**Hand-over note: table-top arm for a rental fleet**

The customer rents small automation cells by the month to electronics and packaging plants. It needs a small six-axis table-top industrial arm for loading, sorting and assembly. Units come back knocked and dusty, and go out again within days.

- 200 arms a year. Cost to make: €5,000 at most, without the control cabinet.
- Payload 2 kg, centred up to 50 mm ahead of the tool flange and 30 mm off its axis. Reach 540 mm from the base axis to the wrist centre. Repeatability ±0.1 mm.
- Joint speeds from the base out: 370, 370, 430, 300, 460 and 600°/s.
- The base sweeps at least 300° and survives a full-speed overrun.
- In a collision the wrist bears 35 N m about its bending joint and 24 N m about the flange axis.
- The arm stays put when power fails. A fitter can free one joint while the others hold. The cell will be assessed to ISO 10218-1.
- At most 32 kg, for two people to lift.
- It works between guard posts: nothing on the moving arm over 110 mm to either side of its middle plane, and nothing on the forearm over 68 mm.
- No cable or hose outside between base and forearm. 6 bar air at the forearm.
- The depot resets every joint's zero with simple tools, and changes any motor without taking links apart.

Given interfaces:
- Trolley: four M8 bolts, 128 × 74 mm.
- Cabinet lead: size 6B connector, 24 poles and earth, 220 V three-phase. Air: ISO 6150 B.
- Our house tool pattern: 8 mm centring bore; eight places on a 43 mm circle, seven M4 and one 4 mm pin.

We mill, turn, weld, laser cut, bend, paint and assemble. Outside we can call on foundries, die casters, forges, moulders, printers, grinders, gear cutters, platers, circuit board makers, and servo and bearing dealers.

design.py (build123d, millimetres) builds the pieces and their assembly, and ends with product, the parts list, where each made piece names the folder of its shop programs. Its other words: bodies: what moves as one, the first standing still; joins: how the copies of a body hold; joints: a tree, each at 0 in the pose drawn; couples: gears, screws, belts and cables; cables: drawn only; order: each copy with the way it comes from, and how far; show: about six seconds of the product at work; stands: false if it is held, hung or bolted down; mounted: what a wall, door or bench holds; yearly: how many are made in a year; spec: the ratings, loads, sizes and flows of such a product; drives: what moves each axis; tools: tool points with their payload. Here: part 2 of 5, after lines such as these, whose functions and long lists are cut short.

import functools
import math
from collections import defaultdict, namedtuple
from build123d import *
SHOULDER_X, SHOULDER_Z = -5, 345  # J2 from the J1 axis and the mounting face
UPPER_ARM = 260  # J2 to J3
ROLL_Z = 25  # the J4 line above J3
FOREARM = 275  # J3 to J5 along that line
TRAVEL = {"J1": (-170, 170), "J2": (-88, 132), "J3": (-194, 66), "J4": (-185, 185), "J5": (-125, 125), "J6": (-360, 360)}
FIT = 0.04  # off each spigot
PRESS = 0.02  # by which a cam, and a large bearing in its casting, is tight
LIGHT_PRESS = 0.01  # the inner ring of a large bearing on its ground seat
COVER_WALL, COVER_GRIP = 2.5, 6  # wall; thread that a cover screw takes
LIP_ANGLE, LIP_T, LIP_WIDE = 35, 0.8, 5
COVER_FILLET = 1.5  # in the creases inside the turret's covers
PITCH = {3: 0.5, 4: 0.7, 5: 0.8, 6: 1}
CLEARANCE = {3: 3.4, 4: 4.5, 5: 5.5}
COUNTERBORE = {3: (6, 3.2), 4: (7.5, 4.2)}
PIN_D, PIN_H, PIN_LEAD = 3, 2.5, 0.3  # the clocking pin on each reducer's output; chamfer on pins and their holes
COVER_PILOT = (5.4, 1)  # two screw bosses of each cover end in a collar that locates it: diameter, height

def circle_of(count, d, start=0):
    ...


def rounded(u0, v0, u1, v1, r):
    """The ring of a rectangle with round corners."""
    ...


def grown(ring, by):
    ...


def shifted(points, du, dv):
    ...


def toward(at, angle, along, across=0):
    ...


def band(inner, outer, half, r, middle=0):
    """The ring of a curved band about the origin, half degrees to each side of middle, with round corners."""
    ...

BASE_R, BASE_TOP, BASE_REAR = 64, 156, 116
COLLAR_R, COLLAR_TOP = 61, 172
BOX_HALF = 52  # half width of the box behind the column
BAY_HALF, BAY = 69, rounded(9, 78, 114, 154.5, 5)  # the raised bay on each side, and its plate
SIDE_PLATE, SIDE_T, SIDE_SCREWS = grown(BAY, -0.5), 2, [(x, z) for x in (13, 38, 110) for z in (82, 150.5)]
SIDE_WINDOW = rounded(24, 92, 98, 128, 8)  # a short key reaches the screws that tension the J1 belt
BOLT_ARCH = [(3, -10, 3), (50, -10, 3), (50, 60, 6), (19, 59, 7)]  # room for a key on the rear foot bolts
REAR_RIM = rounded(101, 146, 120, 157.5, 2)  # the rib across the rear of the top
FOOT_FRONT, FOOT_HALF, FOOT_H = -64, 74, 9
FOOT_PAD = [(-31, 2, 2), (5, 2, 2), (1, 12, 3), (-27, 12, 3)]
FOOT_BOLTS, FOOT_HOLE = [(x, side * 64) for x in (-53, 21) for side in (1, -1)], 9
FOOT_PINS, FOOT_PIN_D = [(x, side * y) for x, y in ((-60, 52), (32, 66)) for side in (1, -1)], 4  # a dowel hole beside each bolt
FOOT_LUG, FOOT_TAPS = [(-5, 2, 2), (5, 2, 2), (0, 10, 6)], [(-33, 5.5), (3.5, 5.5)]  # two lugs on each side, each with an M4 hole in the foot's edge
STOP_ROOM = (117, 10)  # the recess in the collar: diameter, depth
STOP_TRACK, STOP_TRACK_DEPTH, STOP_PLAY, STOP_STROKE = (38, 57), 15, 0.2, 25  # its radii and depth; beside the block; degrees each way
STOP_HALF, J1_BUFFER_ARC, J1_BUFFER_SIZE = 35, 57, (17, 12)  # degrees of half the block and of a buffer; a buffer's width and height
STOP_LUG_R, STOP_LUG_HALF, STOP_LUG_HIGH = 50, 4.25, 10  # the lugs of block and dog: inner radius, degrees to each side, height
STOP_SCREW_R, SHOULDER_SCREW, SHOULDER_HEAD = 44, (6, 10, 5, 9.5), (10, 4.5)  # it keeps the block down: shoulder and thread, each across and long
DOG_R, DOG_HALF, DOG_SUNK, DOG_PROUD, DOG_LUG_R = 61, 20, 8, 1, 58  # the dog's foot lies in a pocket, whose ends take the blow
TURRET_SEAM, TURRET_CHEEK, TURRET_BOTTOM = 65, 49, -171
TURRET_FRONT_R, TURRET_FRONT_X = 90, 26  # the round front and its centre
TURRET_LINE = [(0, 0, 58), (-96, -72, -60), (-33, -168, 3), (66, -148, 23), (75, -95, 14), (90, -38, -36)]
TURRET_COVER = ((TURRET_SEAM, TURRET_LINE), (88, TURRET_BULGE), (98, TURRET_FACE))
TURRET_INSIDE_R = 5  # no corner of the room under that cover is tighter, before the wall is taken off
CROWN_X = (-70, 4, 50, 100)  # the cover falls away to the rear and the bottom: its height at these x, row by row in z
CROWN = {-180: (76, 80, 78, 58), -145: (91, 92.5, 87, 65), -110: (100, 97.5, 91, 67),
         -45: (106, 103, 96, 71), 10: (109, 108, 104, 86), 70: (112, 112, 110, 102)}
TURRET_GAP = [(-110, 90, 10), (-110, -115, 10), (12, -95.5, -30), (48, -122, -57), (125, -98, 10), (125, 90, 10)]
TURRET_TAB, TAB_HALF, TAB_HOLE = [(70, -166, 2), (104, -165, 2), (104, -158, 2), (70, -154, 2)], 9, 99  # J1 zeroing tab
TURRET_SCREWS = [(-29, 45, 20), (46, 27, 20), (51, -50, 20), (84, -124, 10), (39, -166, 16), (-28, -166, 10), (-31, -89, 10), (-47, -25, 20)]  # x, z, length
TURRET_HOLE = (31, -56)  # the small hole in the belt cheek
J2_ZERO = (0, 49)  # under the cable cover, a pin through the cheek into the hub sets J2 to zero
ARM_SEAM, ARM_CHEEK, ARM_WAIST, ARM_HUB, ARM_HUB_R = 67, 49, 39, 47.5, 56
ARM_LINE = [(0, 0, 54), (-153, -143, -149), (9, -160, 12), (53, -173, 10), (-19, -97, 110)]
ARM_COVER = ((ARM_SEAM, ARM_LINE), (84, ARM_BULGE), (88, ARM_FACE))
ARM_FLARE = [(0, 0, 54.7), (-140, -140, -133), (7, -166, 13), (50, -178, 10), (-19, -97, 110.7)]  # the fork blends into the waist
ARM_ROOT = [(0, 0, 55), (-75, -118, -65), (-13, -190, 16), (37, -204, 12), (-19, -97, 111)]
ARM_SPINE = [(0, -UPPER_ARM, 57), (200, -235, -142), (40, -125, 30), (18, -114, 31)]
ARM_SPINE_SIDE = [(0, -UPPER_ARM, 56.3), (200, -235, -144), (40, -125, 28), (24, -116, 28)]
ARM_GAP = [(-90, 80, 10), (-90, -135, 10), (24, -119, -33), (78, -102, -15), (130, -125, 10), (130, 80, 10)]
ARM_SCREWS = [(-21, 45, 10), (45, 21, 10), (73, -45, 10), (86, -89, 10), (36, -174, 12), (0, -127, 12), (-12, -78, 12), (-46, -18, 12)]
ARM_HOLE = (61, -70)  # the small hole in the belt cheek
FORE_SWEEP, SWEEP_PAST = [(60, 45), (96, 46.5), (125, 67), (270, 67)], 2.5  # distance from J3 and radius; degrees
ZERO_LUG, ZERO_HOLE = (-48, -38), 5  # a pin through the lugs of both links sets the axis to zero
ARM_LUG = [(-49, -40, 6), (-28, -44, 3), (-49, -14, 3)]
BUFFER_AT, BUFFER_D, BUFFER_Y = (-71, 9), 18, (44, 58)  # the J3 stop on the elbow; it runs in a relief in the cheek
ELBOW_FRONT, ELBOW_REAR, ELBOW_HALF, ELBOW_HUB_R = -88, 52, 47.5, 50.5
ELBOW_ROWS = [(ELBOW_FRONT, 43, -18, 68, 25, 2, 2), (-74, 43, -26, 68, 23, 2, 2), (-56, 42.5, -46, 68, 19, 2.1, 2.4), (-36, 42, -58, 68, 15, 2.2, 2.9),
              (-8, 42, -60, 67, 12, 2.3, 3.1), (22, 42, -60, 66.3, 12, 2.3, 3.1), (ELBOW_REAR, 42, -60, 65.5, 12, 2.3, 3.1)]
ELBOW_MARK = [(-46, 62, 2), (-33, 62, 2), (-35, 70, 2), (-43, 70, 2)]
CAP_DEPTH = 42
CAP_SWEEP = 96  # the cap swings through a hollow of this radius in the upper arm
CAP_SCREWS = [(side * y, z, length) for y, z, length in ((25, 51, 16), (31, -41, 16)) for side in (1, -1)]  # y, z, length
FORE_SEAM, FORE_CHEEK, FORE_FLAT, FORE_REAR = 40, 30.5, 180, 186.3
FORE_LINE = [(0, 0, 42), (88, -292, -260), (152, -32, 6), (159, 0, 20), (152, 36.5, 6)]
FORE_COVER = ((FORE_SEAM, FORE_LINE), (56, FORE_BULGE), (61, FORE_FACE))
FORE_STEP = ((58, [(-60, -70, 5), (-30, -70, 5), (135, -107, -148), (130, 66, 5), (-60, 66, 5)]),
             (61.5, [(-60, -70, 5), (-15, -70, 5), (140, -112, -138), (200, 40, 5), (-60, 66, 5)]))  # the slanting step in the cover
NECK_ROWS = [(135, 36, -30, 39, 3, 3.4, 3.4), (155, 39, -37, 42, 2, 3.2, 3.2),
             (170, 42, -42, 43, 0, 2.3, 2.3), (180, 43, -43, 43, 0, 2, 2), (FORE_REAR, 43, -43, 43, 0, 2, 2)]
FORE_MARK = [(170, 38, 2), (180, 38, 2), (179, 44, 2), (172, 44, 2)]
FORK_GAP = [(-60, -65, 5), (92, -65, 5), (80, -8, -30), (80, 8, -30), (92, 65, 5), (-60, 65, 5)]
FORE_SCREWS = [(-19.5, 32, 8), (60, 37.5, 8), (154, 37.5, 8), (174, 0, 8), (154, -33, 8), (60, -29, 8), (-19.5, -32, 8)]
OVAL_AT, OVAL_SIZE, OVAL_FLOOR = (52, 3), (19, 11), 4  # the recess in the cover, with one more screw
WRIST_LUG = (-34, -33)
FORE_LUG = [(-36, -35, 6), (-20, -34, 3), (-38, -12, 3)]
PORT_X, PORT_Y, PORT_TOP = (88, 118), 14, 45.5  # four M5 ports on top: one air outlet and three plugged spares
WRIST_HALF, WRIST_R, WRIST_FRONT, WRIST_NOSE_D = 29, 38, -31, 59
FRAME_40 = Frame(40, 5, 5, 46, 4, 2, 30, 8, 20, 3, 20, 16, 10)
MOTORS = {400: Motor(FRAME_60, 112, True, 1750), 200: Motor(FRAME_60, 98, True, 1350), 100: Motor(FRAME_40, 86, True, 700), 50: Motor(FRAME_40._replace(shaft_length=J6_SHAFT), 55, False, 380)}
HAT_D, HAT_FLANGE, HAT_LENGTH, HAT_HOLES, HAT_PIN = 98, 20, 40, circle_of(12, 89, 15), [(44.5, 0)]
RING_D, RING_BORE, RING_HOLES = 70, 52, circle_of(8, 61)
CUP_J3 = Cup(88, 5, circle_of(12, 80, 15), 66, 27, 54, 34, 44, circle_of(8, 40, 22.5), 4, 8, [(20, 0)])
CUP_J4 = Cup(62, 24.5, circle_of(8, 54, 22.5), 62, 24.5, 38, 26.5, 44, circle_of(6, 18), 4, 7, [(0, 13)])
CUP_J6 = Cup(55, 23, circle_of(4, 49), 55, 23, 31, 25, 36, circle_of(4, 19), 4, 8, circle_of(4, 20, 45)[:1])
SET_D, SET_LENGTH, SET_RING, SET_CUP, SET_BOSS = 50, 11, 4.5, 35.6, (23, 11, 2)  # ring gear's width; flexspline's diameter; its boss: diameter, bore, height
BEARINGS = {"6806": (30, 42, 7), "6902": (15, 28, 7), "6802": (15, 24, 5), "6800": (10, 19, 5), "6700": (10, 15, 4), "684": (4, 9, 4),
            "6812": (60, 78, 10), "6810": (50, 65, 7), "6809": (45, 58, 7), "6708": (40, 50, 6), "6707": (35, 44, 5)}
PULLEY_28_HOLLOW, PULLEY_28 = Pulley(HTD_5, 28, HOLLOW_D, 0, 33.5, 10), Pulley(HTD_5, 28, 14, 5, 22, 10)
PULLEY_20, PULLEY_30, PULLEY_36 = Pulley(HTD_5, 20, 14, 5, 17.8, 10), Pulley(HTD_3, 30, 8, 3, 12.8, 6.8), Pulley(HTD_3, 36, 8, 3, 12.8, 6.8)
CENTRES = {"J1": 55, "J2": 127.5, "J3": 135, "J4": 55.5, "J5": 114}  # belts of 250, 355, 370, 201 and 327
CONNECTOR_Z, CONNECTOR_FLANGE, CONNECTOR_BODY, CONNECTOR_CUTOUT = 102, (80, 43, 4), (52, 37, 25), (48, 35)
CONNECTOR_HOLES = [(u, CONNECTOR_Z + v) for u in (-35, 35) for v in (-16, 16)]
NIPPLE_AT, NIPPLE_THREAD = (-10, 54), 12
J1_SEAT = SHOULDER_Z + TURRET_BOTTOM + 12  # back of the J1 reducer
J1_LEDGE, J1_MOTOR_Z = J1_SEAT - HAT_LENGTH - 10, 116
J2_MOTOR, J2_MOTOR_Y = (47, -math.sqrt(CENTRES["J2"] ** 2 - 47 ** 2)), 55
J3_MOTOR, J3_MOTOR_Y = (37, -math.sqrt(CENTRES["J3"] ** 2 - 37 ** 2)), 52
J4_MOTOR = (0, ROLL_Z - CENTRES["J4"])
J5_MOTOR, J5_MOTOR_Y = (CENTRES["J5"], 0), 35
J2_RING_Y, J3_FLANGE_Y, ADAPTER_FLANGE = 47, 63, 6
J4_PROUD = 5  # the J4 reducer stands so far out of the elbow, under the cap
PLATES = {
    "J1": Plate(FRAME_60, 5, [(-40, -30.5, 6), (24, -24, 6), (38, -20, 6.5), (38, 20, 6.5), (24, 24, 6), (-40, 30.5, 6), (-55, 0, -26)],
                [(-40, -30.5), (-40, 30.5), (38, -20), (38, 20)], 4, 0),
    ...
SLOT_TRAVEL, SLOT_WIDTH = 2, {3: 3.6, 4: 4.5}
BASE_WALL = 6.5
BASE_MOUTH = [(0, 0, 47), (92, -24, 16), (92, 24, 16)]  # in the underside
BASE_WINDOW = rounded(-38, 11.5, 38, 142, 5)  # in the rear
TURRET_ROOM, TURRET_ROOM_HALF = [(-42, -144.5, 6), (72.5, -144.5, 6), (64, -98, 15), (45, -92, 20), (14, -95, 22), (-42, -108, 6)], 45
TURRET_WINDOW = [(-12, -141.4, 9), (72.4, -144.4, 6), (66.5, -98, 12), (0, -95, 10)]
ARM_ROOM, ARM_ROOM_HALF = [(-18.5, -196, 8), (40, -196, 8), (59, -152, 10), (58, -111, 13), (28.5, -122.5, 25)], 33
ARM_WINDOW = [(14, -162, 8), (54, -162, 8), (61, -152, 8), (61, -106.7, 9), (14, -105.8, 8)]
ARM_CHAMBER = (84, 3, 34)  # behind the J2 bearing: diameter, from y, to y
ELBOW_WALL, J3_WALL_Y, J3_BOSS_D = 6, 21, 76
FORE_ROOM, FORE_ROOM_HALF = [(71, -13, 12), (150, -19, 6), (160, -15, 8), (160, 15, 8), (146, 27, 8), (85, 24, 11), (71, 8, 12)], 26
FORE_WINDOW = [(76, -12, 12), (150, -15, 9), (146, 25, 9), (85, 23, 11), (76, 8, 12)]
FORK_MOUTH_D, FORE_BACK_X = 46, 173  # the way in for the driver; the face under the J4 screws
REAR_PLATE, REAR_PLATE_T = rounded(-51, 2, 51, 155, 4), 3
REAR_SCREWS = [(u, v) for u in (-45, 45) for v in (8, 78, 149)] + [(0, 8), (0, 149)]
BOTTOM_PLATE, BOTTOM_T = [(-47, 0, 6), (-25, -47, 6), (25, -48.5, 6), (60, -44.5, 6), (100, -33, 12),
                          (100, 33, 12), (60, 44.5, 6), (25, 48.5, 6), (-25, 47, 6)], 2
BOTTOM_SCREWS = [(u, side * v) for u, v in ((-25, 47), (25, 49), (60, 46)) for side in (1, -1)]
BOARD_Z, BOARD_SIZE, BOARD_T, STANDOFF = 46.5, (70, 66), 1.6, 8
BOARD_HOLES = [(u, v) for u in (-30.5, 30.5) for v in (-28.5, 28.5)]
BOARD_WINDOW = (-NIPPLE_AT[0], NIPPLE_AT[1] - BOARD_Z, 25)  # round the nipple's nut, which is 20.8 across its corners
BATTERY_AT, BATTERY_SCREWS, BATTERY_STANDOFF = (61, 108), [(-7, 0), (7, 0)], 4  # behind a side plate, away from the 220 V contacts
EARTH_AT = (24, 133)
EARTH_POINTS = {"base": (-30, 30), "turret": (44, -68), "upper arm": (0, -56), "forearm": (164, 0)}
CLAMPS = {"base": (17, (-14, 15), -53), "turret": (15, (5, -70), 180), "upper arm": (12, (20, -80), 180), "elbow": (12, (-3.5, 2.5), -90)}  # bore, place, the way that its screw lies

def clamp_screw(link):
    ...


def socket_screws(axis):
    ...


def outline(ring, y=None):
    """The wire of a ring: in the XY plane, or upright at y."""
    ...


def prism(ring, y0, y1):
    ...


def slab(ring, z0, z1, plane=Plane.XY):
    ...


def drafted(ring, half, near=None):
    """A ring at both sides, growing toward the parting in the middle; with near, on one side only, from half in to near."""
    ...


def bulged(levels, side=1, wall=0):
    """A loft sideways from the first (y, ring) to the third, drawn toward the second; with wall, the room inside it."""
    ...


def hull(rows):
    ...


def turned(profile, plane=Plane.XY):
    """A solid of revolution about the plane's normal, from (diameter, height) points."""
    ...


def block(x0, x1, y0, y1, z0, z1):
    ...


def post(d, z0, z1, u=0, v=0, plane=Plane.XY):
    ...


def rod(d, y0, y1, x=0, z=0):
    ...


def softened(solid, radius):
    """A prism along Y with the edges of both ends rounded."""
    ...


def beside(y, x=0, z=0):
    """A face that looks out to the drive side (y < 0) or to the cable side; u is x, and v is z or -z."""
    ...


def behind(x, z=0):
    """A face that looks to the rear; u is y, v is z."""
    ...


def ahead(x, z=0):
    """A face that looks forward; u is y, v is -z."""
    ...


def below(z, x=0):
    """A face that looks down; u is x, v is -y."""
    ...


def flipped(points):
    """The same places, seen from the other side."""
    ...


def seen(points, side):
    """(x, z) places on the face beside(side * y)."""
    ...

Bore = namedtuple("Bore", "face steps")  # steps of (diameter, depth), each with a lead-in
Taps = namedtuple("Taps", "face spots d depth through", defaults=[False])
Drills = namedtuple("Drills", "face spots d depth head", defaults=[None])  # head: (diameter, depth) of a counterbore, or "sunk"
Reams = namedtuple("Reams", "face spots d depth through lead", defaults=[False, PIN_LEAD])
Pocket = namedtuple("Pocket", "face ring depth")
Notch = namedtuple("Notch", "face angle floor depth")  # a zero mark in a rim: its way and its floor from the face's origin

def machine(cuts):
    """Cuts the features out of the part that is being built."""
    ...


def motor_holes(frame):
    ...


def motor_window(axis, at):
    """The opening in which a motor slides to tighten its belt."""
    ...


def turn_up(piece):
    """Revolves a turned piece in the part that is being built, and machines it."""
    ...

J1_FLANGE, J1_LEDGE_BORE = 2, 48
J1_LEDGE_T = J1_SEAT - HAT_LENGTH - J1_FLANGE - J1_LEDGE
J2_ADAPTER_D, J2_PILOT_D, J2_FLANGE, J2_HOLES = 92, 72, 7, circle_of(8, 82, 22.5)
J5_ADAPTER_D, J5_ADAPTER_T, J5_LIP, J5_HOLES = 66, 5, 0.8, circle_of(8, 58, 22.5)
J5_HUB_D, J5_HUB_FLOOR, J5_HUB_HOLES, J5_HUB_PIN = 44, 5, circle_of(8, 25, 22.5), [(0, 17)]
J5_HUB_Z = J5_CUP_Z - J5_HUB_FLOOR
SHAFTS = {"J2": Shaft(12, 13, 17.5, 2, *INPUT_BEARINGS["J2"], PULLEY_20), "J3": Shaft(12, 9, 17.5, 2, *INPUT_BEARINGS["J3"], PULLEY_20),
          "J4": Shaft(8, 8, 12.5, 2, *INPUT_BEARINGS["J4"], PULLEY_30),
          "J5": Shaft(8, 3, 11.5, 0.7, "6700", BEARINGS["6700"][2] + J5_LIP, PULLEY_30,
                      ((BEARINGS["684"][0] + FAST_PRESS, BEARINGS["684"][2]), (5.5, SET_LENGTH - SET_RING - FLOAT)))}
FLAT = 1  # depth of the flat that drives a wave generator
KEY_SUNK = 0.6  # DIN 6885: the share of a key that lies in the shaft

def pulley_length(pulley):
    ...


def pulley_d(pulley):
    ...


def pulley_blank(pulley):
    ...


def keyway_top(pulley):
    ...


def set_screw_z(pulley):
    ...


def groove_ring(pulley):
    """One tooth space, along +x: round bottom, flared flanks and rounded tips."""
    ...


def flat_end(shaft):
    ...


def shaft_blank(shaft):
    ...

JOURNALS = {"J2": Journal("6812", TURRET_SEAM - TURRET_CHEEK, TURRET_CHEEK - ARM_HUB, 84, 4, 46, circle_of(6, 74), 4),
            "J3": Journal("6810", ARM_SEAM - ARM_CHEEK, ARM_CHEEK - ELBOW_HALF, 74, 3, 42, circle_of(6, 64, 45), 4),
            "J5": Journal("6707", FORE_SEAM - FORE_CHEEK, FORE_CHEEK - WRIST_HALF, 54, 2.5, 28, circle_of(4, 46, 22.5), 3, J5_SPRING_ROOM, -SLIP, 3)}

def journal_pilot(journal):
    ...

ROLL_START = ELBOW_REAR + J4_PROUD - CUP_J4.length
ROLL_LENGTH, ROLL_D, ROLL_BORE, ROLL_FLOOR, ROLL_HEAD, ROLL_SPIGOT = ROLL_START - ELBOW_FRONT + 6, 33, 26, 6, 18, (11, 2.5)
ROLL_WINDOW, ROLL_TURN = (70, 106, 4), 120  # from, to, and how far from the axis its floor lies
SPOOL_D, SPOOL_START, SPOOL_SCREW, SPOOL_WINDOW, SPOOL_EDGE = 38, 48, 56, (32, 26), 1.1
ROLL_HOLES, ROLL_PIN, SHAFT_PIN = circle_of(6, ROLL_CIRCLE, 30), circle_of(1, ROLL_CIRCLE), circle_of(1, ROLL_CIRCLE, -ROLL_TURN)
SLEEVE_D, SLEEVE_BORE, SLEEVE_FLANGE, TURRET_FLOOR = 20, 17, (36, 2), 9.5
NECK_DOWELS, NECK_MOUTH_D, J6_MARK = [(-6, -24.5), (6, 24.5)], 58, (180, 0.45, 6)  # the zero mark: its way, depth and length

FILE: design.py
def make_j4_spool():
    start, end, _ = ROLL_WINDOW
    with BuildPart() as spool:
        add(tube(SPOOL_D, ROLL_D + 0.4, SPOOL_START, ROLL_LENGTH - ROLL_HEAD), rotation=(0, 0, 180))
        with BuildSketch(Plane.YZ):
            with Locations((0, (start + end) / 2)):
                SlotOverall(*SPOOL_WINDOW, rotation=90)
        extrude(amount=SPOOL_D, mode=Mode.SUBTRACT)
        rims = [wire for face in faces().filter_by(GeomType.CYLINDER) for wire in face.inner_wires()]
        fillet([edge for wire in rims for edge in wire.edges()], SPOOL_EDGE)
        machine([Drills(behind(SPOOL_D / 2, SPOOL_SCREW), [(0, 0)], CLEARANCE[3], SPOOL_D / 4, "sunk")])
    return spool.part


def input_shaft(shaft):
    blank, pulley = shaft_blank(shaft), shaft.pulley
    with BuildPart() as part:
        turn_up(blank)
        add(block(shaft.cam / 2 - FLAT, shaft.cam, -shaft.cam, shaft.cam, blank.z0, flat_end(shaft)), mode=Mode.SUBTRACT)
        with BuildSketch(Plane.YZ.offset(pulley.bore / 2 - KEY_SUNK * pulley.key)):
            with Locations((0, pulley_length(pulley) / 2)):
                SlotOverall(2 * pulley.key, pulley.key, rotation=90)
        extrude(amount=pulley.key, mode=Mode.SUBTRACT)
    return part.part


def make_j2_input_shaft():
    return input_shaft(SHAFTS["J2"])


def make_j3_input_shaft():
    return input_shaft(SHAFTS["J3"])


def make_j4_input_shaft():
    return input_shaft(SHAFTS["J4"])


def make_j5_input_shaft():
    return input_shaft(SHAFTS["J5"])


def toothed_pulley(pulley):
    """One flange: the two pulleys of a belt face opposite ways."""
    tooth, rim, length = pulley.tooth, pulley_d(pulley) / 2, pulley_length(pulley)
    with BuildPart() as part:
        turn_up(pulley_blank(pulley))
        with BuildSketch(Plane.XY.offset(length)):
            with PolarLocations(0, pulley.teeth):
                add(Face(outline(groove_ring(pulley))))
        extrude(amount=-pulley.face, mode=Mode.SUBTRACT)
        if pulley.key:
            add(block(0, keyway_top(pulley), -pulley.key / 2, pulley.key / 2, 0, length), mode=Mode.SUBTRACT)
        add(rod(tooth.set_screw[0], 0, rim + 1, 0, set_screw_z(pulley)), mode=Mode.SUBTRACT)
    return part.part


def make_hollow_shaft_pulley():
    return toothed_pulley(PULLEY_28_HOLLOW)


def make_pulley_28():
    return toothed_pulley(PULLEY_28)


@functools.cache
def make_pulley_20():
    return toothed_pulley(PULLEY_20)


@functools.cache
def make_pulley_30():
    return toothed_pulley(PULLEY_30)


def make_pulley_36():
    return toothed_pulley(PULLEY_36)


# ================================================================ Sheet pieces
def motor_plate(plate):
    with BuildPart() as part:
        with BuildSketch():
            add(Face(outline(plate.ring)))
            Circle(plate.frame.spigot / 2 + 0.1, mode=Mode.SUBTRACT)
            with Locations(*plate.slots):
                SlotCenterToCenter(SLOT_TRAVEL, SLOT_WIDTH[plate.screw], rotation=plate.turn, mode=Mode.SUBTRACT)
            with Locations(*motor_holes(plate.frame)):
                Circle(plate.frame.screw / 2, mode=Mode.SUBTRACT)
        extrude(amount=plate.t)
    return part.part


def make_j1_motor_plate():
    return motor_plate(PLATES["J1"])


def make_j2_motor_plate():
    return motor_plate(PLATES["J2"])


def make_j3_motor_plate():
    return motor_plate(PLATES["J3"])


def make_j4_motor_plate():
    return motor_plate(PLATES["J4"])


def make_j5_motor_plate():
    return motor_plate(PLATES["J5"])


STANDOFF_D, STUD_D = 4.2, 4


def make_rear_plate():
    with BuildPart() as plate:
        with BuildSketch():
            add(Face(outline(REAR_PLATE)))
            with Locations((0, CONNECTOR_Z)):
                RectangleRounded(*CONNECTOR_CUTOUT, 2, mode=Mode.SUBTRACT)  # Han 6B panel cut-out
            for spots, d in ((REAR_SCREWS, CLEARANCE[3]), (CONNECTOR_HOLES, 3), ([NIPPLE_AT], NIPPLE_THREAD + 0.3),
                             (shifted(BOARD_HOLES, 0, BOARD_Z), STANDOFF_D), ([EARTH_AT], STUD_D)):
                with Locations(*spots):
                    Circle(d / 2, mode=Mode.SUBTRACT)
        extrude(amount=REAR_PLATE_T)
    return plate.part


def side_plate(cuts=()):
    with BuildPart() as plate:
        add(slab(SIDE_PLATE, 0, SIDE_T))
        machine([Drills(Plane.XY.offset(SIDE_T), SIDE_SCREWS, CLEARANCE[3], SIDE_T), *cuts])
    return plate.part


BATTERY_HOLES = Drills(Plane.XY.offset(SIDE_T), shifted(BATTERY_SCREWS, *BATTERY_AT), STANDOFF_D, SIDE_T)
BOTTOM_CUTS = [Drills(Plane.XY.offset(BOTTOM_T), BOTTOM_SCREWS, CLEARANCE[3], BOTTOM_T, "sunk"),
               Reams(Plane.XY.offset(BOTTOM_T), flipped([clamp_screw("base")]), STUD_D, BOTTOM_T, True, 0)]


def make_side_plate():
    return side_plate()


def make_battery_plate():
    return side_plate([BATTERY_HOLES])


def make_bottom_plate():
    with BuildPart() as plate:
        add(slab(BOTTOM_PLATE, 0, BOTTOM_T))
        machine(BOTTOM_CUTS)
    return plate.part


def make_encoder_board():
    with BuildPart() as board:
        with BuildSketch():
            Rectangle(*BOARD_SIZE)
            with Locations(*BOARD_HOLES):
                Circle(1.6, mode=Mode.SUBTRACT)
            with Locations(BOARD_WINDOW[:2]):
                Circle(BOARD_WINDOW[2] / 2, mode=Mode.SUBTRACT)
        extrude(amount=BOARD_T)
    return board.part


# ================================================================ J1 stop
# Each piece lies about the J1 axis, with its middle on +x: block and buffer from the track's floor, the dog from the turret's underside
BLOCK_R = STOP_TRACK[1] - STOP_PLAY
BLOCK_BODY, BLOCK_LUG = band(STOP_TRACK[0] + STOP_PLAY, BLOCK_R, STOP_HALF, 1.5), band(STOP_LUG_R, BLOCK_R, STOP_LUG_HALF, 1)
BLOCK_UNDER_HEAD = SHOULDER_SCREW[1] - STOP_PLAY


def screw_way(d, inner):
    """The room that a round part of the block's screw needs over the whole stroke."""
    r = d / 2 + STOP_PLAY
    return band(inner - STOP_PLAY, STOP_SCREW_R + r, STOP_STROKE + math.degrees(r / STOP_SCREW_R), min(r - 0.1, 3.3))


BLOCK_CUTS = [Pocket(Plane.XY.offset(STOP_TRACK_DEPTH), screw_way(SHOULDER_HEAD[0] + 0.6, STOP_TRACK[0] - 3.5), STOP_TRACK_DEPTH - BLOCK_UNDER_HEAD),
              Pocket(below(0), screw_way(SHOULDER_SCREW[0], STOP_SCREW_R - SHOULDER_SCREW[0] / 2), BLOCK_UNDER_HEAD + 0.5)]
J1_BUFFER = band(*((sum(STOP_TRACK) + side * J1_BUFFER_SIZE[0]) / 2 for side in (-1, 1)), J1_BUFFER_ARC / 2, 4.5)
DOG_CORNER, DOG_HOLES = 2.5, [toward((0, 0), side * 13.5, (STOP_LUG_R + DOG_R) / 2) for side in (1, -1)]
DOG_FOOT, DOG_LUG = band(STOP_LUG_R, DOG_R - FIT, DOG_HALF - 0.05, DOG_CORNER), band(STOP_LUG_R, DOG_LUG_R, STOP_LUG_HALF, 1)
DOG_CUTS = [Drills(Plane.XY.offset(DOG_PROUD), DOG_HOLES, CLEARANCE[4], DOG_SUNK + DOG_PROUD, COUNTERBORE[4])]


def lugged(body, bottom, top, lug, cuts):
    with BuildPart() as part:
        for ring, z0, z1 in ((body, bottom, top), (lug, top, top + STOP_LUG_HIGH)):
            with BuildSketch(Plane.XY.offset(z0)):
                add(Face(outline(ring)))
            extrude(amount=z1 - z0)
        machine(cuts)
    return part.part


def make_j1_stop_block():
    return lugged(BLOCK_BODY, 0, STOP_TRACK_DEPTH, BLOCK_LUG, BLOCK_CUTS)


def make_j1_stop_dog():
    return lugged(DOG_FOOT, -DOG_SUNK, DOG_PROUD, DOG_LUG, DOG_CUTS)


@functools.cache
def make_j1_buffer():
    with BuildPart() as pad:
        with BuildSketch():
            add(Face(outline(J1_BUFFER)))
        extrude(amount=J1_BUFFER_SIZE[1])
    return pad.part


# ================================================================ Base
def pad_spots(axis, at):
    return shifted(PLATES[axis].slots, *at)


J1_MOTOR = (CENTRES["J1"], 0)
J1_PADS, PAD_SPOT = J1_MOTOR_Z + PLATES["J1"].t, 18  # spot faced bosses for the motor plate
BELT_WAY = Pocket(below(J1_PADS), rounded(2, -26.5, 28, 26.5, 8.5), J1_LEDGE - J1_PADS - 1)  # their flanks are milled, 3 clear of the belt
BASE_EARTH = Taps(below(J1_LEDGE), flipped([EARTH_POINTS["base"]]), 4, 7)
STOP_FLOOR = COLLAR_TOP - STOP_ROOM[1]
TRACK_FLOOR, TRACK_CORNER = STOP_FLOOR - STOP_TRACK_DEPTH, 5.3
BASE_CUTS = [
    Bore(Plane.XY.offset(COLLAR_TOP), [STOP_ROOM, (RING_D, COLLAR_TOP - J1_LEDGE - J1_LEDGE_T), (J1_LEDGE_BORE, COLLAR_TOP - J1_LEDGE)]),
    Pocket(Plane.XY.offset(STOP_FLOOR), band(*STOP_TRACK, STOP_HALF + J1_BUFFER_ARC, TRACK_CORNER, 180), STOP_TRACK_DEPTH),
    Taps(Plane.XY.offset(TRACK_FLOOR), [(-STOP_SCREW_R, 0)], SHOULDER_SCREW[2], TRACK_FLOOR - J1_LEDGE, True),
    Drills(below(J1_LEDGE), RING_HOLES, CLEARANCE[4], J1_LEDGE_T, COUNTERBORE[4]),
    Taps(below(J1_PADS), pad_spots("J1", J1_MOTOR), 4, 9),
    Pocket(below(0), grown(BOTTOM_PLATE, 0.3), BOTTOM_T + 0.2),
    Taps(below(BOTTOM_T + 0.2), BOTTOM_SCREWS, 3, 7),
    Drills(below(0), FOOT_BOLTS, FOOT_HOLE, FOOT_H + 1),
    Reams(below(0), FOOT_PINS, FOOT_PIN_D, FOOT_H + 1, True),
    *(Taps(beside(side * FOOT_HALF), seen(FOOT_TAPS, side), 4, 7) for side in (1, -1)),
    Taps(behind(BASE_REAR), REAR_SCREWS, 3, 6),
    *(Taps(beside(side * BAY_HALF), seen(SIDE_SCREWS, side), 3, 5) for side in (1, -1)),
    Reams(Plane.XY.offset(BASE_TOP + 1), [(TAB_HOLE + SHOULDER_X, 0)], ZERO_HOLE, 8, True)]


@functools.cache
def base_skin():
    """With stock on the underside and the rear."""
    with BuildPart() as skin:
        add(turned([(0, -2), (2 * BASE_R, -2), (2 * BASE_R, BASE_TOP - 1), (2 * COLLAR_R, BASE_TOP + 3), (2 * COLLAR_R, COLLAR_TOP + 2), (0, COLLAR_TOP + 2)]))
        for side in (1, -1):
            add(Solid.make_loft([outline(BOLT_ARCH, side * BOX_HALF), outline(grown(BOLT_ARCH, 3), side * (BOX_HALF + 20))]), mode=Mode.SUBTRACT)
        add(drafted(rounded(12, -2, BASE_REAR + 2, BASE_TOP - 1, 2), BOX_HALF))
        add(drafted(REAR_RIM, BOX_HALF - 1))
        add(drafted(BAY, BAY_HALF))
        with BuildSketch(Plane.XY.offset(-6)):
            Polygon((FOOT_FRONT - 2, 0), (FOOT_FRONT, -FOOT_HALF), (34, -FOOT_HALF), (64, -BOX_HALF + 2),
                    (64, BOX_HALF - 2), (34, FOOT_HALF), (FOOT_FRONT, FOOT_HALF), align=None)
            fillet([v for v in vertices() if abs(v.Y) > BOX_HALF], 7)
        plan = extrude(amount=FOOT_H + 16, mode=Mode.PRIVATE)
        add(plan & drafted(rounded(-90, -2, 90, FOOT_H, 2), FOOT_HALF + 1))
        add(drafted(FOOT_PAD, FOOT_HALF - 4))
        for x, _ in FOOT_TAPS:
            add(drafted(shifted(FOOT_LUG, x, 0), FOOT_HALF))
    return skin.part


@functools.cache
def base_room():
    inner, rear, ceiling = BOX_HALF - BASE_WALL, BASE_REAR - 8, BASE_TOP - BASE_WALL
    with BuildPart() as room:
        add(post(2 * (BASE_R - BASE_WALL), 12, J1_LEDGE) - [block(-6, 70, side * inner, side * 70, 0, 200) for side in (1, -1)])
        add(prism(SIDE_WINDOW, -BAY_HALF - 20, BAY_HALF + 20))
        add(slab(rounded(0, -inner, rear, inner, 6), 12, J1_LEDGE))
        add(softened(prism(grown(rounded(9, 78, rear + BASE_WALL, J1_LEDGE + BASE_WALL, 12), -BASE_WALL), BASE_WALL - BAY_HALF, BAY_HALF - BASE_WALL), 4))
        add(slab(rounded(58, -58, rear, 58, 8), J1_LEDGE - 6, ceiling))
        add(post(24, J1_LEDGE - 6, ceiling, *J1_MOTOR))
        for x, y in pad_spots("J1", J1_MOTOR):  # bosses for the motor plate, each tied to the wall
            add(slab([(x, y, 5.5), (x + 22 * (x > 50), y + math.copysign(42, y) * (x < 50), 5.6)], J1_PADS - 2, ceiling + 1), mode=Mode.SUBTRACT)
        add(slab(BASE_MOUTH, -5, 14))
        add(slab(BASE_WINDOW, -9, 5, behind(BASE_REAR)))
    return room.part


def make_base():
    with BuildPart() as base:
        add(base_skin())
        add([block(-100, 150, -100, 100, -10, 0), block(-100, 150, -100, 100, COLLAR_TOP, 200), block(BASE_REAR, 150, -100, 100, -10, 200)], mode=Mode.SUBTRACT)
        add(base_room(), mode=Mode.SUBTRACT)
        add([post(PAD_SPOT, J1_PADS - 3, J1_PADS, *spot) for spot in pad_spots("J1", J1_MOTOR)], mode=Mode.SUBTRACT)
        machine([*BASE_CUTS, BELT_WAY, BASE_EARTH])
    return base.part


# ================================================================ Turret
def piloted(screws):
    """The two screws of a cover whose bosses locate it: the first, and the farthest but one from it."""
    return [screws[0][:2], sorted((spot[:2] for spot in screws), key=lambda spot: math.dist(spot, screws[0][:2]))[-2]]


def cover_seat(face, spots):
    d, high = COVER_PILOT
    return [Taps(face, spots, 3, COVER_GRIP + 1), Drills(face, piloted(spots), 3 - PITCH[3], high + 1, (d + 0.2, high + 0.2))]


def cover_seats(screws, seam):
    return [cut for side in (1, -1) for cut in cover_seat(beside(side * seam), seen(screws, side))]


def harness_taps(link, seam):
    """For a link's earth point and its clamp."""
    return Taps(beside(seam), flipped([EARTH_POINTS[link], *([clamp_screw(link)] if link in CLAMPS else [])]), 4, 8)


def journal_seat(journal, seam):
    return [Bore(beside(seam), [(journal_pilot(journal), journal.cheek)]), Taps(beside(seam), journal.holes, journal.screw, journal.cheek, True)]


def plate_seat(axis, at, seam, floor):
    return Pocket(beside(-seam), shifted(grown(PLATES[axis].ring, 2.5), *at), seam - floor)


def bearing_seat(bearing, depth):
    _, outside, width = BEARINGS[bearing]
    return [(outside - PRESS, width), (outside - width * 0.7, depth)]


J1_FACE = below(TURRET_BOTTOM, -SHOULDER_X)
J1_RECESS = J1_SEAT - SHOULDER_Z - TURRET_BOTTOM
TURRET_CUTS = [
    Bore(beside(-TURRET_SEAM), [(J2_ADAPTER_D, J2_FLANGE), (J2_PILOT_D, TURRET_SEAM - TURRET_CHEEK)]),
    Taps(beside(J2_FLANGE - TURRET_SEAM), J2_HOLES, 4, TURRET_SEAM - TURRET_CHEEK - J2_FLANGE, True),
    plate_seat("J2", J2_MOTOR, TURRET_SEAM, J2_MOTOR_Y),
    Taps(beside(-J2_MOTOR_Y), pad_spots("J2", J2_MOTOR), 4, 7.5),
    *journal_seat(JOURNALS["J2"], TURRET_SEAM),
    Reams(beside(TURRET_SEAM), flipped([J2_ZERO]), ZERO_HOLE, TURRET_SEAM - TURRET_CHEEK, True),
    Drills(beside(-TURRET_SEAM), [TURRET_HOLE], CLEARANCE[3], TURRET_SEAM - TURRET_CHEEK + 1),
    harness_taps("turret", TURRET_SEAM),
    *cover_seats(TURRET_SCREWS, TURRET_SEAM),
    Pocket(J1_FACE, band(HAT_D / 2 - 6, DOG_R, DOG_HALF, DOG_CORNER), DOG_SUNK),
    Taps(J1_FACE.offset(-DOG_SUNK), DOG_HOLES, 4, 8.5),
    Bore(J1_FACE, [(HAT_D, J1_RECESS), (SLEEVE_FLANGE[0] + 0.2, J1_RECESS + SLEEVE_FLANGE[1]), (SLEEVE_D + 0.1, J1_RECESS + TURRET_FLOOR)]),
    Taps(J1_FACE.offset(-J1_RECESS), HAT_HOLES, 3, 6),
    Reams(J1_FACE.offset(-J1_RECESS), HAT_PIN, PIN_D, 3),
    Drills(J1_FACE.offset(-2), [(TAB_HOLE + SHOULDER_X, 0)], ZERO_HOLE, 16)]


@functools.cache
def turret_skin():
    with BuildPart() as skin:
        add(drafted(TURRET_LINE, TURRET_SEAM))
        front = post(2 * TURRET_FRONT_R, TURRET_BOTTOM - 5, -10, TURRET_FRONT_X)
        add(front & drafted(rounded(-80, TURRET_BOTTOM - 0.3, -25, -25, 2), TURRET_SEAM - 0.5))
        add(drafted(TURRET_TAB, TAB_HALF))
    return skin.part


@functools.cache
def turret_gap():
    return softened(prism(TURRET_GAP, -TURRET_CHEEK, TURRET_CHEEK), 5)


@functools.cache
def turret_room():
    with BuildPart() as room:
        add(softened(prism(TURRET_ROOM, -TURRET_ROOM_HALF, TURRET_ROOM_HALF), 4) & post(2 * TURRET_FRONT_R - 14, TURRET_BOTTOM, 0, TURRET_FRONT_X))
        add(prism(TURRET_WINDOW, 30, TURRET_SEAM + 20))
        add(prism(motor_window("J2", J2_MOTOR), -TURRET_SEAM - 20, -30))
    return room.part


def make_turret():
    with BuildPart() as turret:
        add(turret_skin())
        add(block(-100, 120, -100, 100, TURRET_BOTTOM - 10, TURRET_BOTTOM), mode=Mode.SUBTRACT)
        add(turret_gap(), mode=Mode.SUBTRACT)
        add(turret_room(), mode=Mode.SUBTRACT)
        machine(TURRET_CUTS)
    return turret.part


# ================================================================ Upper arm
J2_POCKET = ARM_HUB - J2_RING_Y + HAT_LENGTH
J3_COUNTERBORE = ARM_SEAM - J3_FLANGE_Y + CUP_J3.flange

ARM_CUTS = [
    Bore(beside(-ARM_HUB, 0, -UPPER_ARM), [(HAT_D, J2_POCKET)]),
    Taps(beside(J2_POCKET - ARM_HUB, 0, -UPPER_ARM), HAT_HOLES, 3, 6),
    Reams(beside(J2_POCKET - ARM_HUB, 0, -UPPER_ARM), HAT_PIN, PIN_D, 3),
    Bore(beside(ARM_HUB, 0, -UPPER_ARM), bearing_seat("6812", ARM_HUB - ARM_CHAMBER[2])),
    Bore(beside(-ARM_SEAM), [(CUP_J3.d, J3_COUNTERBORE), (CUP_J3.body, ARM_SEAM - ARM_CHEEK)]),
    Taps(beside(J3_COUNTERBORE - ARM_SEAM), CUP_J3.holes, 3, ARM_SEAM - ARM_CHEEK - J3_COUNTERBORE, True),
    plate_seat("J3", J3_MOTOR, ARM_SEAM, J3_MOTOR_Y),
    Taps(beside(-J3_MOTOR_Y), pad_spots("J3", J3_MOTOR), 4, 7.5),
    *journal_seat(JOURNALS["J3"], ARM_SEAM),
    Reams(beside(ARM_HUB, 0, -UPPER_ARM), flipped([J2_ZERO]), ZERO_HOLE, 8),
    Drills(beside(-ARM_SEAM), [ARM_HOLE], CLEARANCE[3], ARM_SEAM - ARM_CHEEK + 1),
    harness_taps("upper arm", ARM_SEAM),
    Taps(beside(ARM_SEAM), flipped(socket_screws("J4")), 3, 7),
    *cover_seats(ARM_SCREWS, ARM_SEAM),
    Reams(beside(1 - ARM_SEAM), [ZERO_LUG], ZERO_HOLE, ARM_SEAM - ARM_CHEEK, True)]


@functools.cache
def arm_skin():
    root, spine = ARM_WAIST - 3, ARM_WAIST - 17
    with BuildPart() as skin:
        add(drafted(ARM_ROOT, root))
        add(drafted(ARM_SPINE, spine))
        for side in (1, -1):
            add(bulged(((root, ARM_ROOT), (ARM_WAIST + 4, ARM_FLARE), (ARM_SEAM, ARM_LINE)), side))
            add(bulged(((spine, ARM_SPINE), (root, grown(ARM_SPINE, -0.4)), (ARM_WAIST, ARM_SPINE_SIDE)), side))
            add(turned([(0, -12), (2 * ARM_HUB_R, -12), (2 * ARM_HUB_R - 0.6, 0), (0, 0)], beside(side * ARM_HUB, 0, -UPPER_ARM)))
        add(drafted(ARM_LUG, ARM_SEAM - 2))
    return skin.part


@functools.cache
def arm_gap():
    reach, start = math.hypot(*BUFFER_AT), math.degrees(math.atan2(BUFFER_AT[1], BUFFER_AT[0]))
    past = math.degrees(math.asin((BUFFER_D / 2 + 1.5) / reach))
    with BuildPart() as gap:
        add(softened(prism(ARM_GAP, -ARM_CHEEK, ARM_CHEEK), 5))
        with BuildSketch(Plane.XY.rotated((0, -(start + TRAVEL["J3"][0] - past), 0))):
            with Locations((reach + 1.5, BUFFER_Y[1] - 8.5)):
                Rectangle(BUFFER_D + 6, 20)
        revolve(axis=Axis((0, 0, 0), (0, -1, 0)), revolution_arc=TRAVEL["J3"][1] - TRAVEL["J3"][0] + 2 * past)
        with BuildSketch():
            with BuildLine():
                hollow = ThreePointArc((CAP_SWEEP - 14, -36), (CAP_SWEEP, 0), (CAP_SWEEP - 14, 36))
                Line(hollow @ 1, hollow @ 0)
            make_face()
        revolve(axis=Axis.Y)
    return gap.part


@functools.cache
def arm_hollows():
    (start, _), (end, _) = FORE_SWEEP[0], FORE_SWEEP[-1]
    sweep = turned([(0, start), *((2 * r, along) for along, r in FORE_SWEEP), (0, end)], Plane((0, 0, ROLL_Z), x_dir=(0, 0, 1), z_dir=(-1, 0, 0)))
    return [Rot(0, -angle - past, 0) * sweep for angle, past in zip(TRAVEL["J3"], (-SWEEP_PAST, SWEEP_PAST))]


@functools.cache
def arm_room():
    d, y0, y1 = ARM_CHAMBER
    with BuildPart() as room:
        add(softened(prism(ARM_ROOM, -ARM_ROOM_HALF, ARM_ROOM_HALF), 5))
        add(rod(d, y0, y1, 0, -UPPER_ARM))
        add(prism(rounded(-20, -235, 34, -185, 8), y0 + 1, ARM_ROOM_HALF - 2))
        add(prism(ARM_WINDOW, 20, ARM_SEAM + 20))
        add(prism(motor_window("J3", J3_MOTOR), -ARM_SEAM - 20, 25))
    return room.part


def make_upper_arm():
    with BuildPart() as arm:
        add(arm_skin())
        add(arm_gap(), mode=Mode.SUBTRACT)
        add(arm_hollows(), mode=Mode.SUBTRACT)
        add(arm_room(), mode=Mode.SUBTRACT)
        machine(ARM_CUTS)
    return arm.part


# ================================================================ Elbow
J3_OUT_Y = J3_FLANGE_Y - CUP_J3.length
J4_SEAT, J4_FLOOR, J4_MARK = ELBOW_REAR + J4_PROUD - CUP_J4.flange, 8, (41, 4)  # the zero mark: its floor from the J4 line, its length in each link
J3_INSIDE = Plane((0, -J3_WALL_Y, 0), x_dir=(1, 0, 0), z_dir=(0, 1, 0))
ELBOW_CUTS = [
    Bore(beside(-ELBOW_HALF), [(CUP_J3.body + 2, ELBOW_HALF - J3_FLANGE_Y + CUP_J3.body_length + 1), (CUP_J3.out, ELBOW_HALF - J3_OUT_Y)]),
    Reams(beside(-J3_OUT_Y), CUP_J3.pin, PIN_D, 3),
    Reams(beside(-ELBOW_HALF), [ZERO_LUG], ZERO_HOLE, 8),
    Drills(J3_INSIDE, flipped(CUP_J3.out_holes), CLEARANCE[4], J3_OUT_Y - J3_WALL_Y, COUNTERBORE[4]),
    Taps(beside(-J3_OUT_Y), [clamp_screw("elbow")], 4, J3_OUT_Y - J3_WALL_Y, True),
    Bore(beside(ELBOW_HALF), bearing_seat("6810", 20)),
    Taps(beside(BUFFER_Y[0]), flipped([BUFFER_AT]), 5, 8),
    Bore(behind(ELBOW_REAR, ROLL_Z), [(CUP_J4.d, ELBOW_REAR - J4_SEAT), (CUP_J4.out + 6, ELBOW_REAR - J4_SEAT + J4_FLOOR)]),
    Taps(behind(J4_SEAT, ROLL_Z), CUP_J4.holes, 3, J4_FLOOR + 1),
    Taps(behind(ELBOW_REAR), pad_spots("J4", J4_MOTOR), 3, 7),
    *cover_seat(behind(ELBOW_REAR), [spot[:2] for spot in CAP_SCREWS]),
    Notch(ahead(ELBOW_FRONT, ROLL_Z), -90, *J4_MARK),
    Bore(ahead(ELBOW_FRONT, ROLL_Z), bearing_seat("6809", 14))]


@functools.cache
def elbow_skin():
    with BuildPart() as skin:
        add(hull(ELBOW_ROWS))
        for side in (1, -1):
            add(turned([(0, -ELBOW_HALF + 4), (2 * ELBOW_HUB_R + 2.4, -ELBOW_HALF + 4), (2 * ELBOW_HUB_R, 0), (0, 0)], beside(side * ELBOW_HALF)))
        add(turned([(0, -34), (17, -34), (14, 0), (0, 0)], beside(-ELBOW_HALF, *ZERO_LUG)))
        add(turned([(0, -14), (BUFFER_D + 2, -14), (BUFFER_D, 0), (0, 0)], beside(BUFFER_Y[0], *BUFFER_AT)))
        add(drafted(ELBOW_MARK, 5))
    return skin.part


@functools.cache
def elbow_room():
    wall = ELBOW_WALL
    rows = [(min(x, ELBOW_REAR - 12), w - wall, bottom + wall + 2 * (x < -40), top - wall, *rest) for x, w, bottom, top, *rest in ELBOW_ROWS[1:]]
    with BuildPart() as room:
        add(hull(rows))
        add(block(J4_SEAT - J4_FLOOR, ELBOW_REAR, -50, 50, ROLL_Z - CUP_J4.d / 2 - 6, 80), mode=Mode.SUBTRACT)
        add(rod(J3_BOSS_D, -50, -J3_WALL_Y), mode=Mode.SUBTRACT)
        add(rod(20, -50, -27, *ZERO_LUG), mode=Mode.SUBTRACT)
        add(rod(16, 32.5, 50, *BUFFER_AT), mode=Mode.SUBTRACT)
        add(slab(motor_window("J4", J4_MOTOR), -MOTORS[100].length - 2, 20, behind(ELBOW_REAR)))
    return room.part


def make_elbow():
    with BuildPart() as elbow:
        add(elbow_skin())
        add(elbow_room(), mode=Mode.SUBTRACT)
        machine(ELBOW_CUTS)
    return elbow.part


# The guide keeps the leads' loop on the J4 spool, off the casting and the motor. It is slit, so that it curls up to go in
GUIDE_BORE, GUIDE_WALL, GUIDE_X, GUIDE_SLIT = 64, 1.4, (-72.5, -19), 1
GUIDE_FOOT = [(-32, -9, 5), (*clamp_screw("elbow"), 5.5), (-2, 5, 5), (-32, -3, 4)]  # it lies under the clamp, on the inner face of the J3 boss


def make_j4_guide():
    (front, rear), face = GUIDE_X, GUIDE_WALL - J3_WALL_Y
    with BuildPart() as guide:
        with BuildSketch(behind(front, ROLL_Z)):
            Circle(GUIDE_BORE / 2 + GUIDE_WALL)
            Circle(GUIDE_BORE / 2, mode=Mode.SUBTRACT)
            with Locations((-J3_WALL_Y, -GUIDE_BORE / 2)):
                Rectangle(GUIDE_SLIT, GUIDE_BORE / 2, align=(Align.MAX, Align.MIN), mode=Mode.SUBTRACT)
        extrude(amount=rear - front)
        add(rod(J3_BOSS_D + 3, -GUIDE_BORE, -J3_WALL_Y), mode=Mode.SUBTRACT)
        add(prism(GUIDE_FOOT, -J3_WALL_Y, face))
        add(rod(CLEARANCE[4], -J3_WALL_Y, face, *clamp_screw("elbow")), mode=Mode.SUBTRACT)
    return guide.part


# ================================================================ Forearm
FORE_CHEEK_T = FORE_SEAM - FORE_CHEEK
ROLL_SOCKET = FORE_REAR - (FOREARM + ROLL_START - ROLL_LENGTH)
PORTS = [(x, side * PORT_Y) for x in PORT_X for side in (1, -1)]
FORE_CUTS = [
    Bore(beside(-FORE_SEAM), [(SET_D - PRESS, FORE_CHEEK_T)]),
    Taps(beside(-FORE_SEAM), J5_HOLES, 3, FORE_CHEEK_T, True),
    plate_seat("J5", J5_MOTOR, FORE_SEAM, J5_MOTOR_Y),
    Taps(beside(-J5_MOTOR_Y), pad_spots("J5", J5_MOTOR), 3, 6.5),
    Reams(beside(-FORE_SEAM), [WRIST_LUG], ZERO_HOLE, FORE_CHEEK_T, True),
    *journal_seat(JOURNALS["J5"], FORE_SEAM),
    *cover_seats([*FORE_SCREWS, OVAL_AT], FORE_SEAM),
    harness_taps("forearm", FORE_SEAM),
    Taps(beside(FORE_SEAM), flipped(socket_screws("J6")), 3, 7),
    Notch(behind(FORE_REAR), 90, *J4_MARK),
    Bore(behind(FORE_REAR), [(BEARINGS["6809"][0] + LIGHT_PRESS + FIT, ROLL_SOCKET), (ROLL_BORE, FORE_REAR - FORE_BACK_X + 7)]),
    Drills(behind(FORE_REAR - ROLL_SOCKET), ROLL_HOLES, CLEARANCE[4], FORE_REAR - ROLL_SOCKET - FORE_BACK_X),
    Reams(behind(FORE_REAR - ROLL_SOCKET), flipped(ROLL_PIN), PIN_D, 4),
    Taps(Plane.XY.offset(PORT_TOP), PORTS, 5, 11, True)]
FORE_BACK_D = 43


@functools.cache
def fore_skin():
    with BuildPart() as skin:
        add(hull(NECK_ROWS))
        add([block(100, FORE_FLAT, side * FORE_SEAM, side * 60, -50, 50) for side in (1, -1)], mode=Mode.SUBTRACT)
        add(drafted(FORE_LINE, FORE_SEAM))
        add(drafted(FORE_LUG, -FORE_SEAM + 0.5, -20))
        add(drafted(FORE_MARK, 4))
        add([drafted(rounded(x - 6, 38, x + 6, PORT_TOP - 0.5, 2), PORT_Y + 6) for x in PORT_X])
    return skin.part


@functools.cache
def fork_gap():
    """With a relief for the wrist's zeroing tab."""
    return softened(prism(FORK_GAP, -FORE_CHEEK, FORE_CHEEK), 3) + rod(2 * math.hypot(*WRIST_LUG) + 14, -FORE_CHEEK, -18.5)


@functools.cache
def fore_room():
    with BuildPart() as room:
        add(softened(prism(FORE_ROOM, -FORE_ROOM_HALF, FORE_ROOM_HALF), 3))
        add(prism(FORE_WINDOW, 20, FORE_SEAM + 20))
        add(prism(motor_window("J5", J5_MOTOR), -FORE_SEAM - 20, -20))
        add(post(FORK_MOUTH_D, 45, 75, plane=behind(0)))
    return room.part


def make_forearm():
    with BuildPart() as forearm:
        add(fore_skin())
        add(fork_gap(), mode=Mode.SUBTRACT)
        add(fore_room(), mode=Mode.SUBTRACT)
        add(post(FORE_BACK_D, FORE_BACK_X - 10, FORE_BACK_X, plane=behind(0)), mode=Mode.SUBTRACT)
        machine(FORE_CUTS)
    return forearm.part


# ================================================================ Wrist
J5_OUT_Y = FORE_SEAM + J5_ADAPTER_T + J5_HUB_Z
WRIST_POCKET = FRAME_40.side / 2 + 1
J5_INSIDE = Plane((0, -WRIST_POCKET, 0), x_dir=(1, 0, 0), z_dir=(0, 1, 0))
WRIST_CUTS = [
    Pocket(ahead(WRIST_FRONT), rounded(-WRIST_POCKET, -WRIST_POCKET, WRIST_POCKET, WRIST_POCKET, 6.5), MOTORS[50].length + 1.5),
    Taps(ahead(WRIST_FRONT), CUP_J6.holes, 3, 6.5),
    Reams(ahead(WRIST_FRONT), NECK_DOWELS, PIN_D, 4.5),
    Bore(beside(-WRIST_HALF), [(J5_HUB_D, WRIST_HALF - J5_OUT_Y)]),
    Reams(beside(-J5_OUT_Y), J5_HUB_PIN, PIN_D, J5_OUT_Y - WRIST_POCKET + 2, True),
    Reams(beside(-WRIST_HALF), [WRIST_LUG], ZERO_HOLE, 9, True),
    Bore(beside(WRIST_HALF), bearing_seat("6707", WRIST_HALF - WRIST_POCKET + 4)),
    Drills(J5_INSIDE, flipped(J5_HUB_HOLES), CLEARANCE[4], J5_OUT_Y - WRIST_POCKET, "sunk")]
WRIST_FACE_D, WRIST_FLAT = WRIST_NOSE_D + 1, 24  # the seat of the neck; the front is flat down to the zeroing tab
WRIST_TAB = [(*WRIST_LUG, 6), (-16, -30, 3), (-32, -16, 3)]


@functools.cache
def wrist_skin(stock=0):
    half = WRIST_HALF + stock
    with BuildPart() as skin:
        add(turned([(0, -half), (2 * WRIST_R - 1.6, -half), (2 * WRIST_R, 0), (2 * WRIST_R - 1.6, half), (0, half)],
                   Plane((0, 0, 0), x_dir=(0, 0, 1), z_dir=(0, 1, 0))))
        nose = turned([(0, WRIST_FRONT - 4), (WRIST_NOSE_D - 1.2, WRIST_FRONT - 4), (WRIST_NOSE_D + 4.5, -16), (0, -16)], behind(0))
        add(nose & block(-60, 0, -half, half, -50, 50))
        add(drafted(WRIST_TAB, -half, -20))
    return skin.part


def make_wrist_body():
    with BuildPart() as wrist:
        add(wrist_skin())
        add(block(WRIST_FRONT - WRIST_R, WRIST_FRONT, -WRIST_R, WRIST_R, -WRIST_FLAT, WRIST_R), mode=Mode.SUBTRACT)
        add(post(WRIST_FACE_D, 0, WRIST_R, plane=ahead(WRIST_FRONT)), mode=Mode.SUBTRACT)
        machine(WRIST_CUTS)
    return wrist.part


# ================================================================ Covers
def crown(side, wall=0):
    """All that lies under the falling face of the turret's cover."""
    wires = []
    for k, x in enumerate(CROWN_X):
        points = [Vector(x, side * (row[k] - 1.08 * wall), z) for z, row in CROWN.items()]
        corners = [points[-1], Vector(x, 0, points[-1].Z), Vector(x, 0, points[0].Z), points[0]]
        wires.append(Wire([Edge.make_spline(points, parameters=list(CROWN)), *(Edge.make_line(a, b) for a, b in zip(corners, corners[1:]))]))
    return Solid.make_loft(wires)


Cover = namedtuple("Cover", "face skin room holes collars")
MOULD_DRAFT = math.tan(math.radians(0.8))


RECESS_D = 6.1


def seam_of(skin, face):
    return min(skin.faces().filter_by(GeomType.PLANE), key=lambda f: abs(face.to_local_coords(f.center()).Z)).outer_wire()


def lip_notches(skin, face, u, v, seat):
    """Opens a screw's recess toward the rim from the height at which its lip would feather out; a blunt lip needs none."""
    centre = face.from_local_coords((u, v, 0))
    rim, _ = seam_of(skin, face).closest_points(centre)
    out = Plane(centre, x_dir=rim - centre, z_dir=face.z_dir)
    feather, lip = (skin.find_intersection_points(Axis(out.from_local_coords((RECESS_D / 2 + t, 0, 0)), out.z_dir)) for t in (0, LIP_T))
    if 90 - feather[-1][1].get_angle(out.z_dir) > LIP_ANGLE:
        return []
    land = max([seat, *(math.floor(out.to_local_coords(at).Z) for at, _ in lip)])
    ring = rounded(0, -LIP_WIDE / 2, 2 * RECESS_D, LIP_WIDE / 2, 0.5)
    return [Solid.make_loft([out.offset(z) * outline(grown(ring, (z - land) * MOULD_DRAFT)) for z in (land, seat + 50)], ruled=True)]


def shell(skin, room, face, screws, bosses=(), holes=()):
    """A cover that stands on a face, with a counterbored boss for each (u, v, length) of screw."""
    for u, v, length in screws:
        place, seat, grow = face.location * Pos(u, v), length - COVER_GRIP, 100 * MOULD_DRAFT
        bosses = [*bosses, place * turned([(0, -3), (8.6, -3), (8.6 + grow, 47), (0, 47)])]
        hole = place * turned([(0, -1), (CLEARANCE[3], -1), (CLEARANCE[3] + 2 * seat * MOULD_DRAFT, seat),
                               (RECESS_D, seat), (RECESS_D + grow, seat + 50), (0, seat + 50)])
        holes = [*holes, hole + lip_notches(skin, face, u, v, seat)]
    d, high = COVER_PILOT
    collar = turned([(CLEARANCE[3], 0), (CLEARANCE[3], -high), (d - 0.3, -high), (d, 0)])
    return Cover(face, skin, room - bosses, holes, [face.location * Pos(*spot) * collar for spot in piloted(screws)])


def moulded(cover):
    with BuildPart() as part:
        add(cover.skin)
        add(cover.room, mode=Mode.SUBTRACT)
        for hole in cover.holes:
            add(hole, mode=Mode.SUBTRACT)
        add(cover.collars)
    return part.part


def on_side(screws, side):
    return [(*spot, length) for spot, (_, _, length) in zip(seen(screws, side), screws)]


def eased(x, z, r):
    """Opens the tight corner at the lower front of the turret's cover."""
    by = TURRET_INSIDE_R - r if 0 < r < TURRET_INSIDE_R else 0
    return x + by, z + by, r + by


def turret_cover(side):
    inside = [(y, [eased(*circle) for circle in ring]) for y, ring in TURRET_COVER]
    outer, room = (bulged(levels, side, wall) & crown(side, wall) for levels, wall in ((TURRET_COVER, 0), (inside, COVER_WALL)))
    roof = [face for face in room.faces() if all(abs(corner.Y) > TURRET_SEAM for corner in face.vertices())]
    room = room.fillet(COVER_FILLET, [edge for edge in room.edges() if any(edge in face.edges() for face in roof)])
    return shell(outer, room, beside(side * TURRET_SEAM), on_side(TURRET_SCREWS, side))


def arm_cover(side):
    return shell(bulged(ARM_COVER, side), bulged(ARM_COVER, side, COVER_WALL), beside(side * ARM_SEAM), on_side(ARM_SCREWS, side))


def forearm_cover(side):
    outer, room = (bulged(FORE_COVER, side, wall) - Solid.make_loft([outline(ring, side * (y - wall)) for y, ring in FORE_STEP]) for wall in (0, COVER_WALL))
    (x, z), (long, wide) = OVAL_AT, OVAL_SIZE
    oval, face = [(x - (long - wide) / 2, z, wide / 2), (x + (long - wide) / 2, z, wide / 2)], FORE_STEP[0][0]
    recess = Solid.make_loft([outline(grown(oval, by), side * y) for by, y in ((0, FORE_SEAM + OVAL_FLOOR), (0.2, face - 1.5), (5, face + 5))], ruled=True)
    boss = Solid.make_loft([outline(grown(oval, by), side * y) for by, y in ((1.8, FORE_SEAM - 3), (2.1, face - 2.6), (7, face + 4))], ruled=True)
    return shell(outer, room, beside(side * FORE_SEAM), on_side(FORE_SCREWS, side), [boss],
                 [recess, rod(CLEARANCE[3], side * (FORE_SEAM - 1), side * face, x, z)])


def make_turret_belt_cover():
    return moulded(turret_cover(-1))


def make_turret_cable_cover():
    return moulded(turret_cover(1))


def make_arm_belt_cover():
    return moulded(arm_cover(-1))


def make_arm_cable_cover():
    return moulded(arm_cover(1))


def make_forearm_belt_cover():
    return moulded(forearm_cover(-1))


def make_forearm_cable_cover():
    return moulded(forearm_cover(1))


def dome(wall=0):
    x, half, bottom, top, widest, above, under = ELBOW_ROWS[-1]
    middle, rows = (top + bottom) / 2, []
    for angle in (0, 14, 28, 42, 56, 70, 83):
        f = math.cos(math.radians(angle)) ** 0.92
        rows.append((x - 0.4 * wall + (CAP_DEPTH - 0.6 * wall) * math.sin(math.radians(angle)),
                     (half - wall) * f, middle + (bottom + wall - middle) * f, middle + (top - wall - middle) * f,
                     middle + (widest - middle) * f, 2 + (above - 2) * f, 2 + (under - 2) * f))
    return hull(rows)


def elbow_cap():
    return shell(dome(), dome(COVER_WALL), behind(ELBOW_REAR), CAP_SCREWS)


def make_elbow_cap():
    return moulded(elbow_cap())


# ================================================================ Standard parts
CAP_HEAD, SOCKET = {3: (5.5, 3), 4: (7, 4), 5: (8.5, 5)}, {3: 2.5, 4: 3, 5: 4}
BUTTON_HEAD, SUNK_HEAD = (5.7, 1.65), {3: (6.72, 1.86), 4: (8.96, 2.48)}
WASHERS = {3: (3.2, 7, 0.5), 4: (4.3, 9, 0.8)}
NUTS = {4: (7, 3.2), NIPPLE_THREAD: (18, 6)}


def hexagon(across, z0, z1):
    return Solid.extrude(Face(Wire.make_polygon([(u, v, z0) for u, v in circle_of(6, across / math.cos(math.pi / 6))])), (0, 0, z1 - z0))


def tube(outside, inside, z0, z1):
    return turned([(inside, z0), (outside, z0), (outside, z1), (inside, z1)])


def solid_of(adds, takes=()):
    with BuildPart() as part:
        add(adds)
        for solid in takes:
            add(solid, mode=Mode.SUBTRACT)
    return part.part
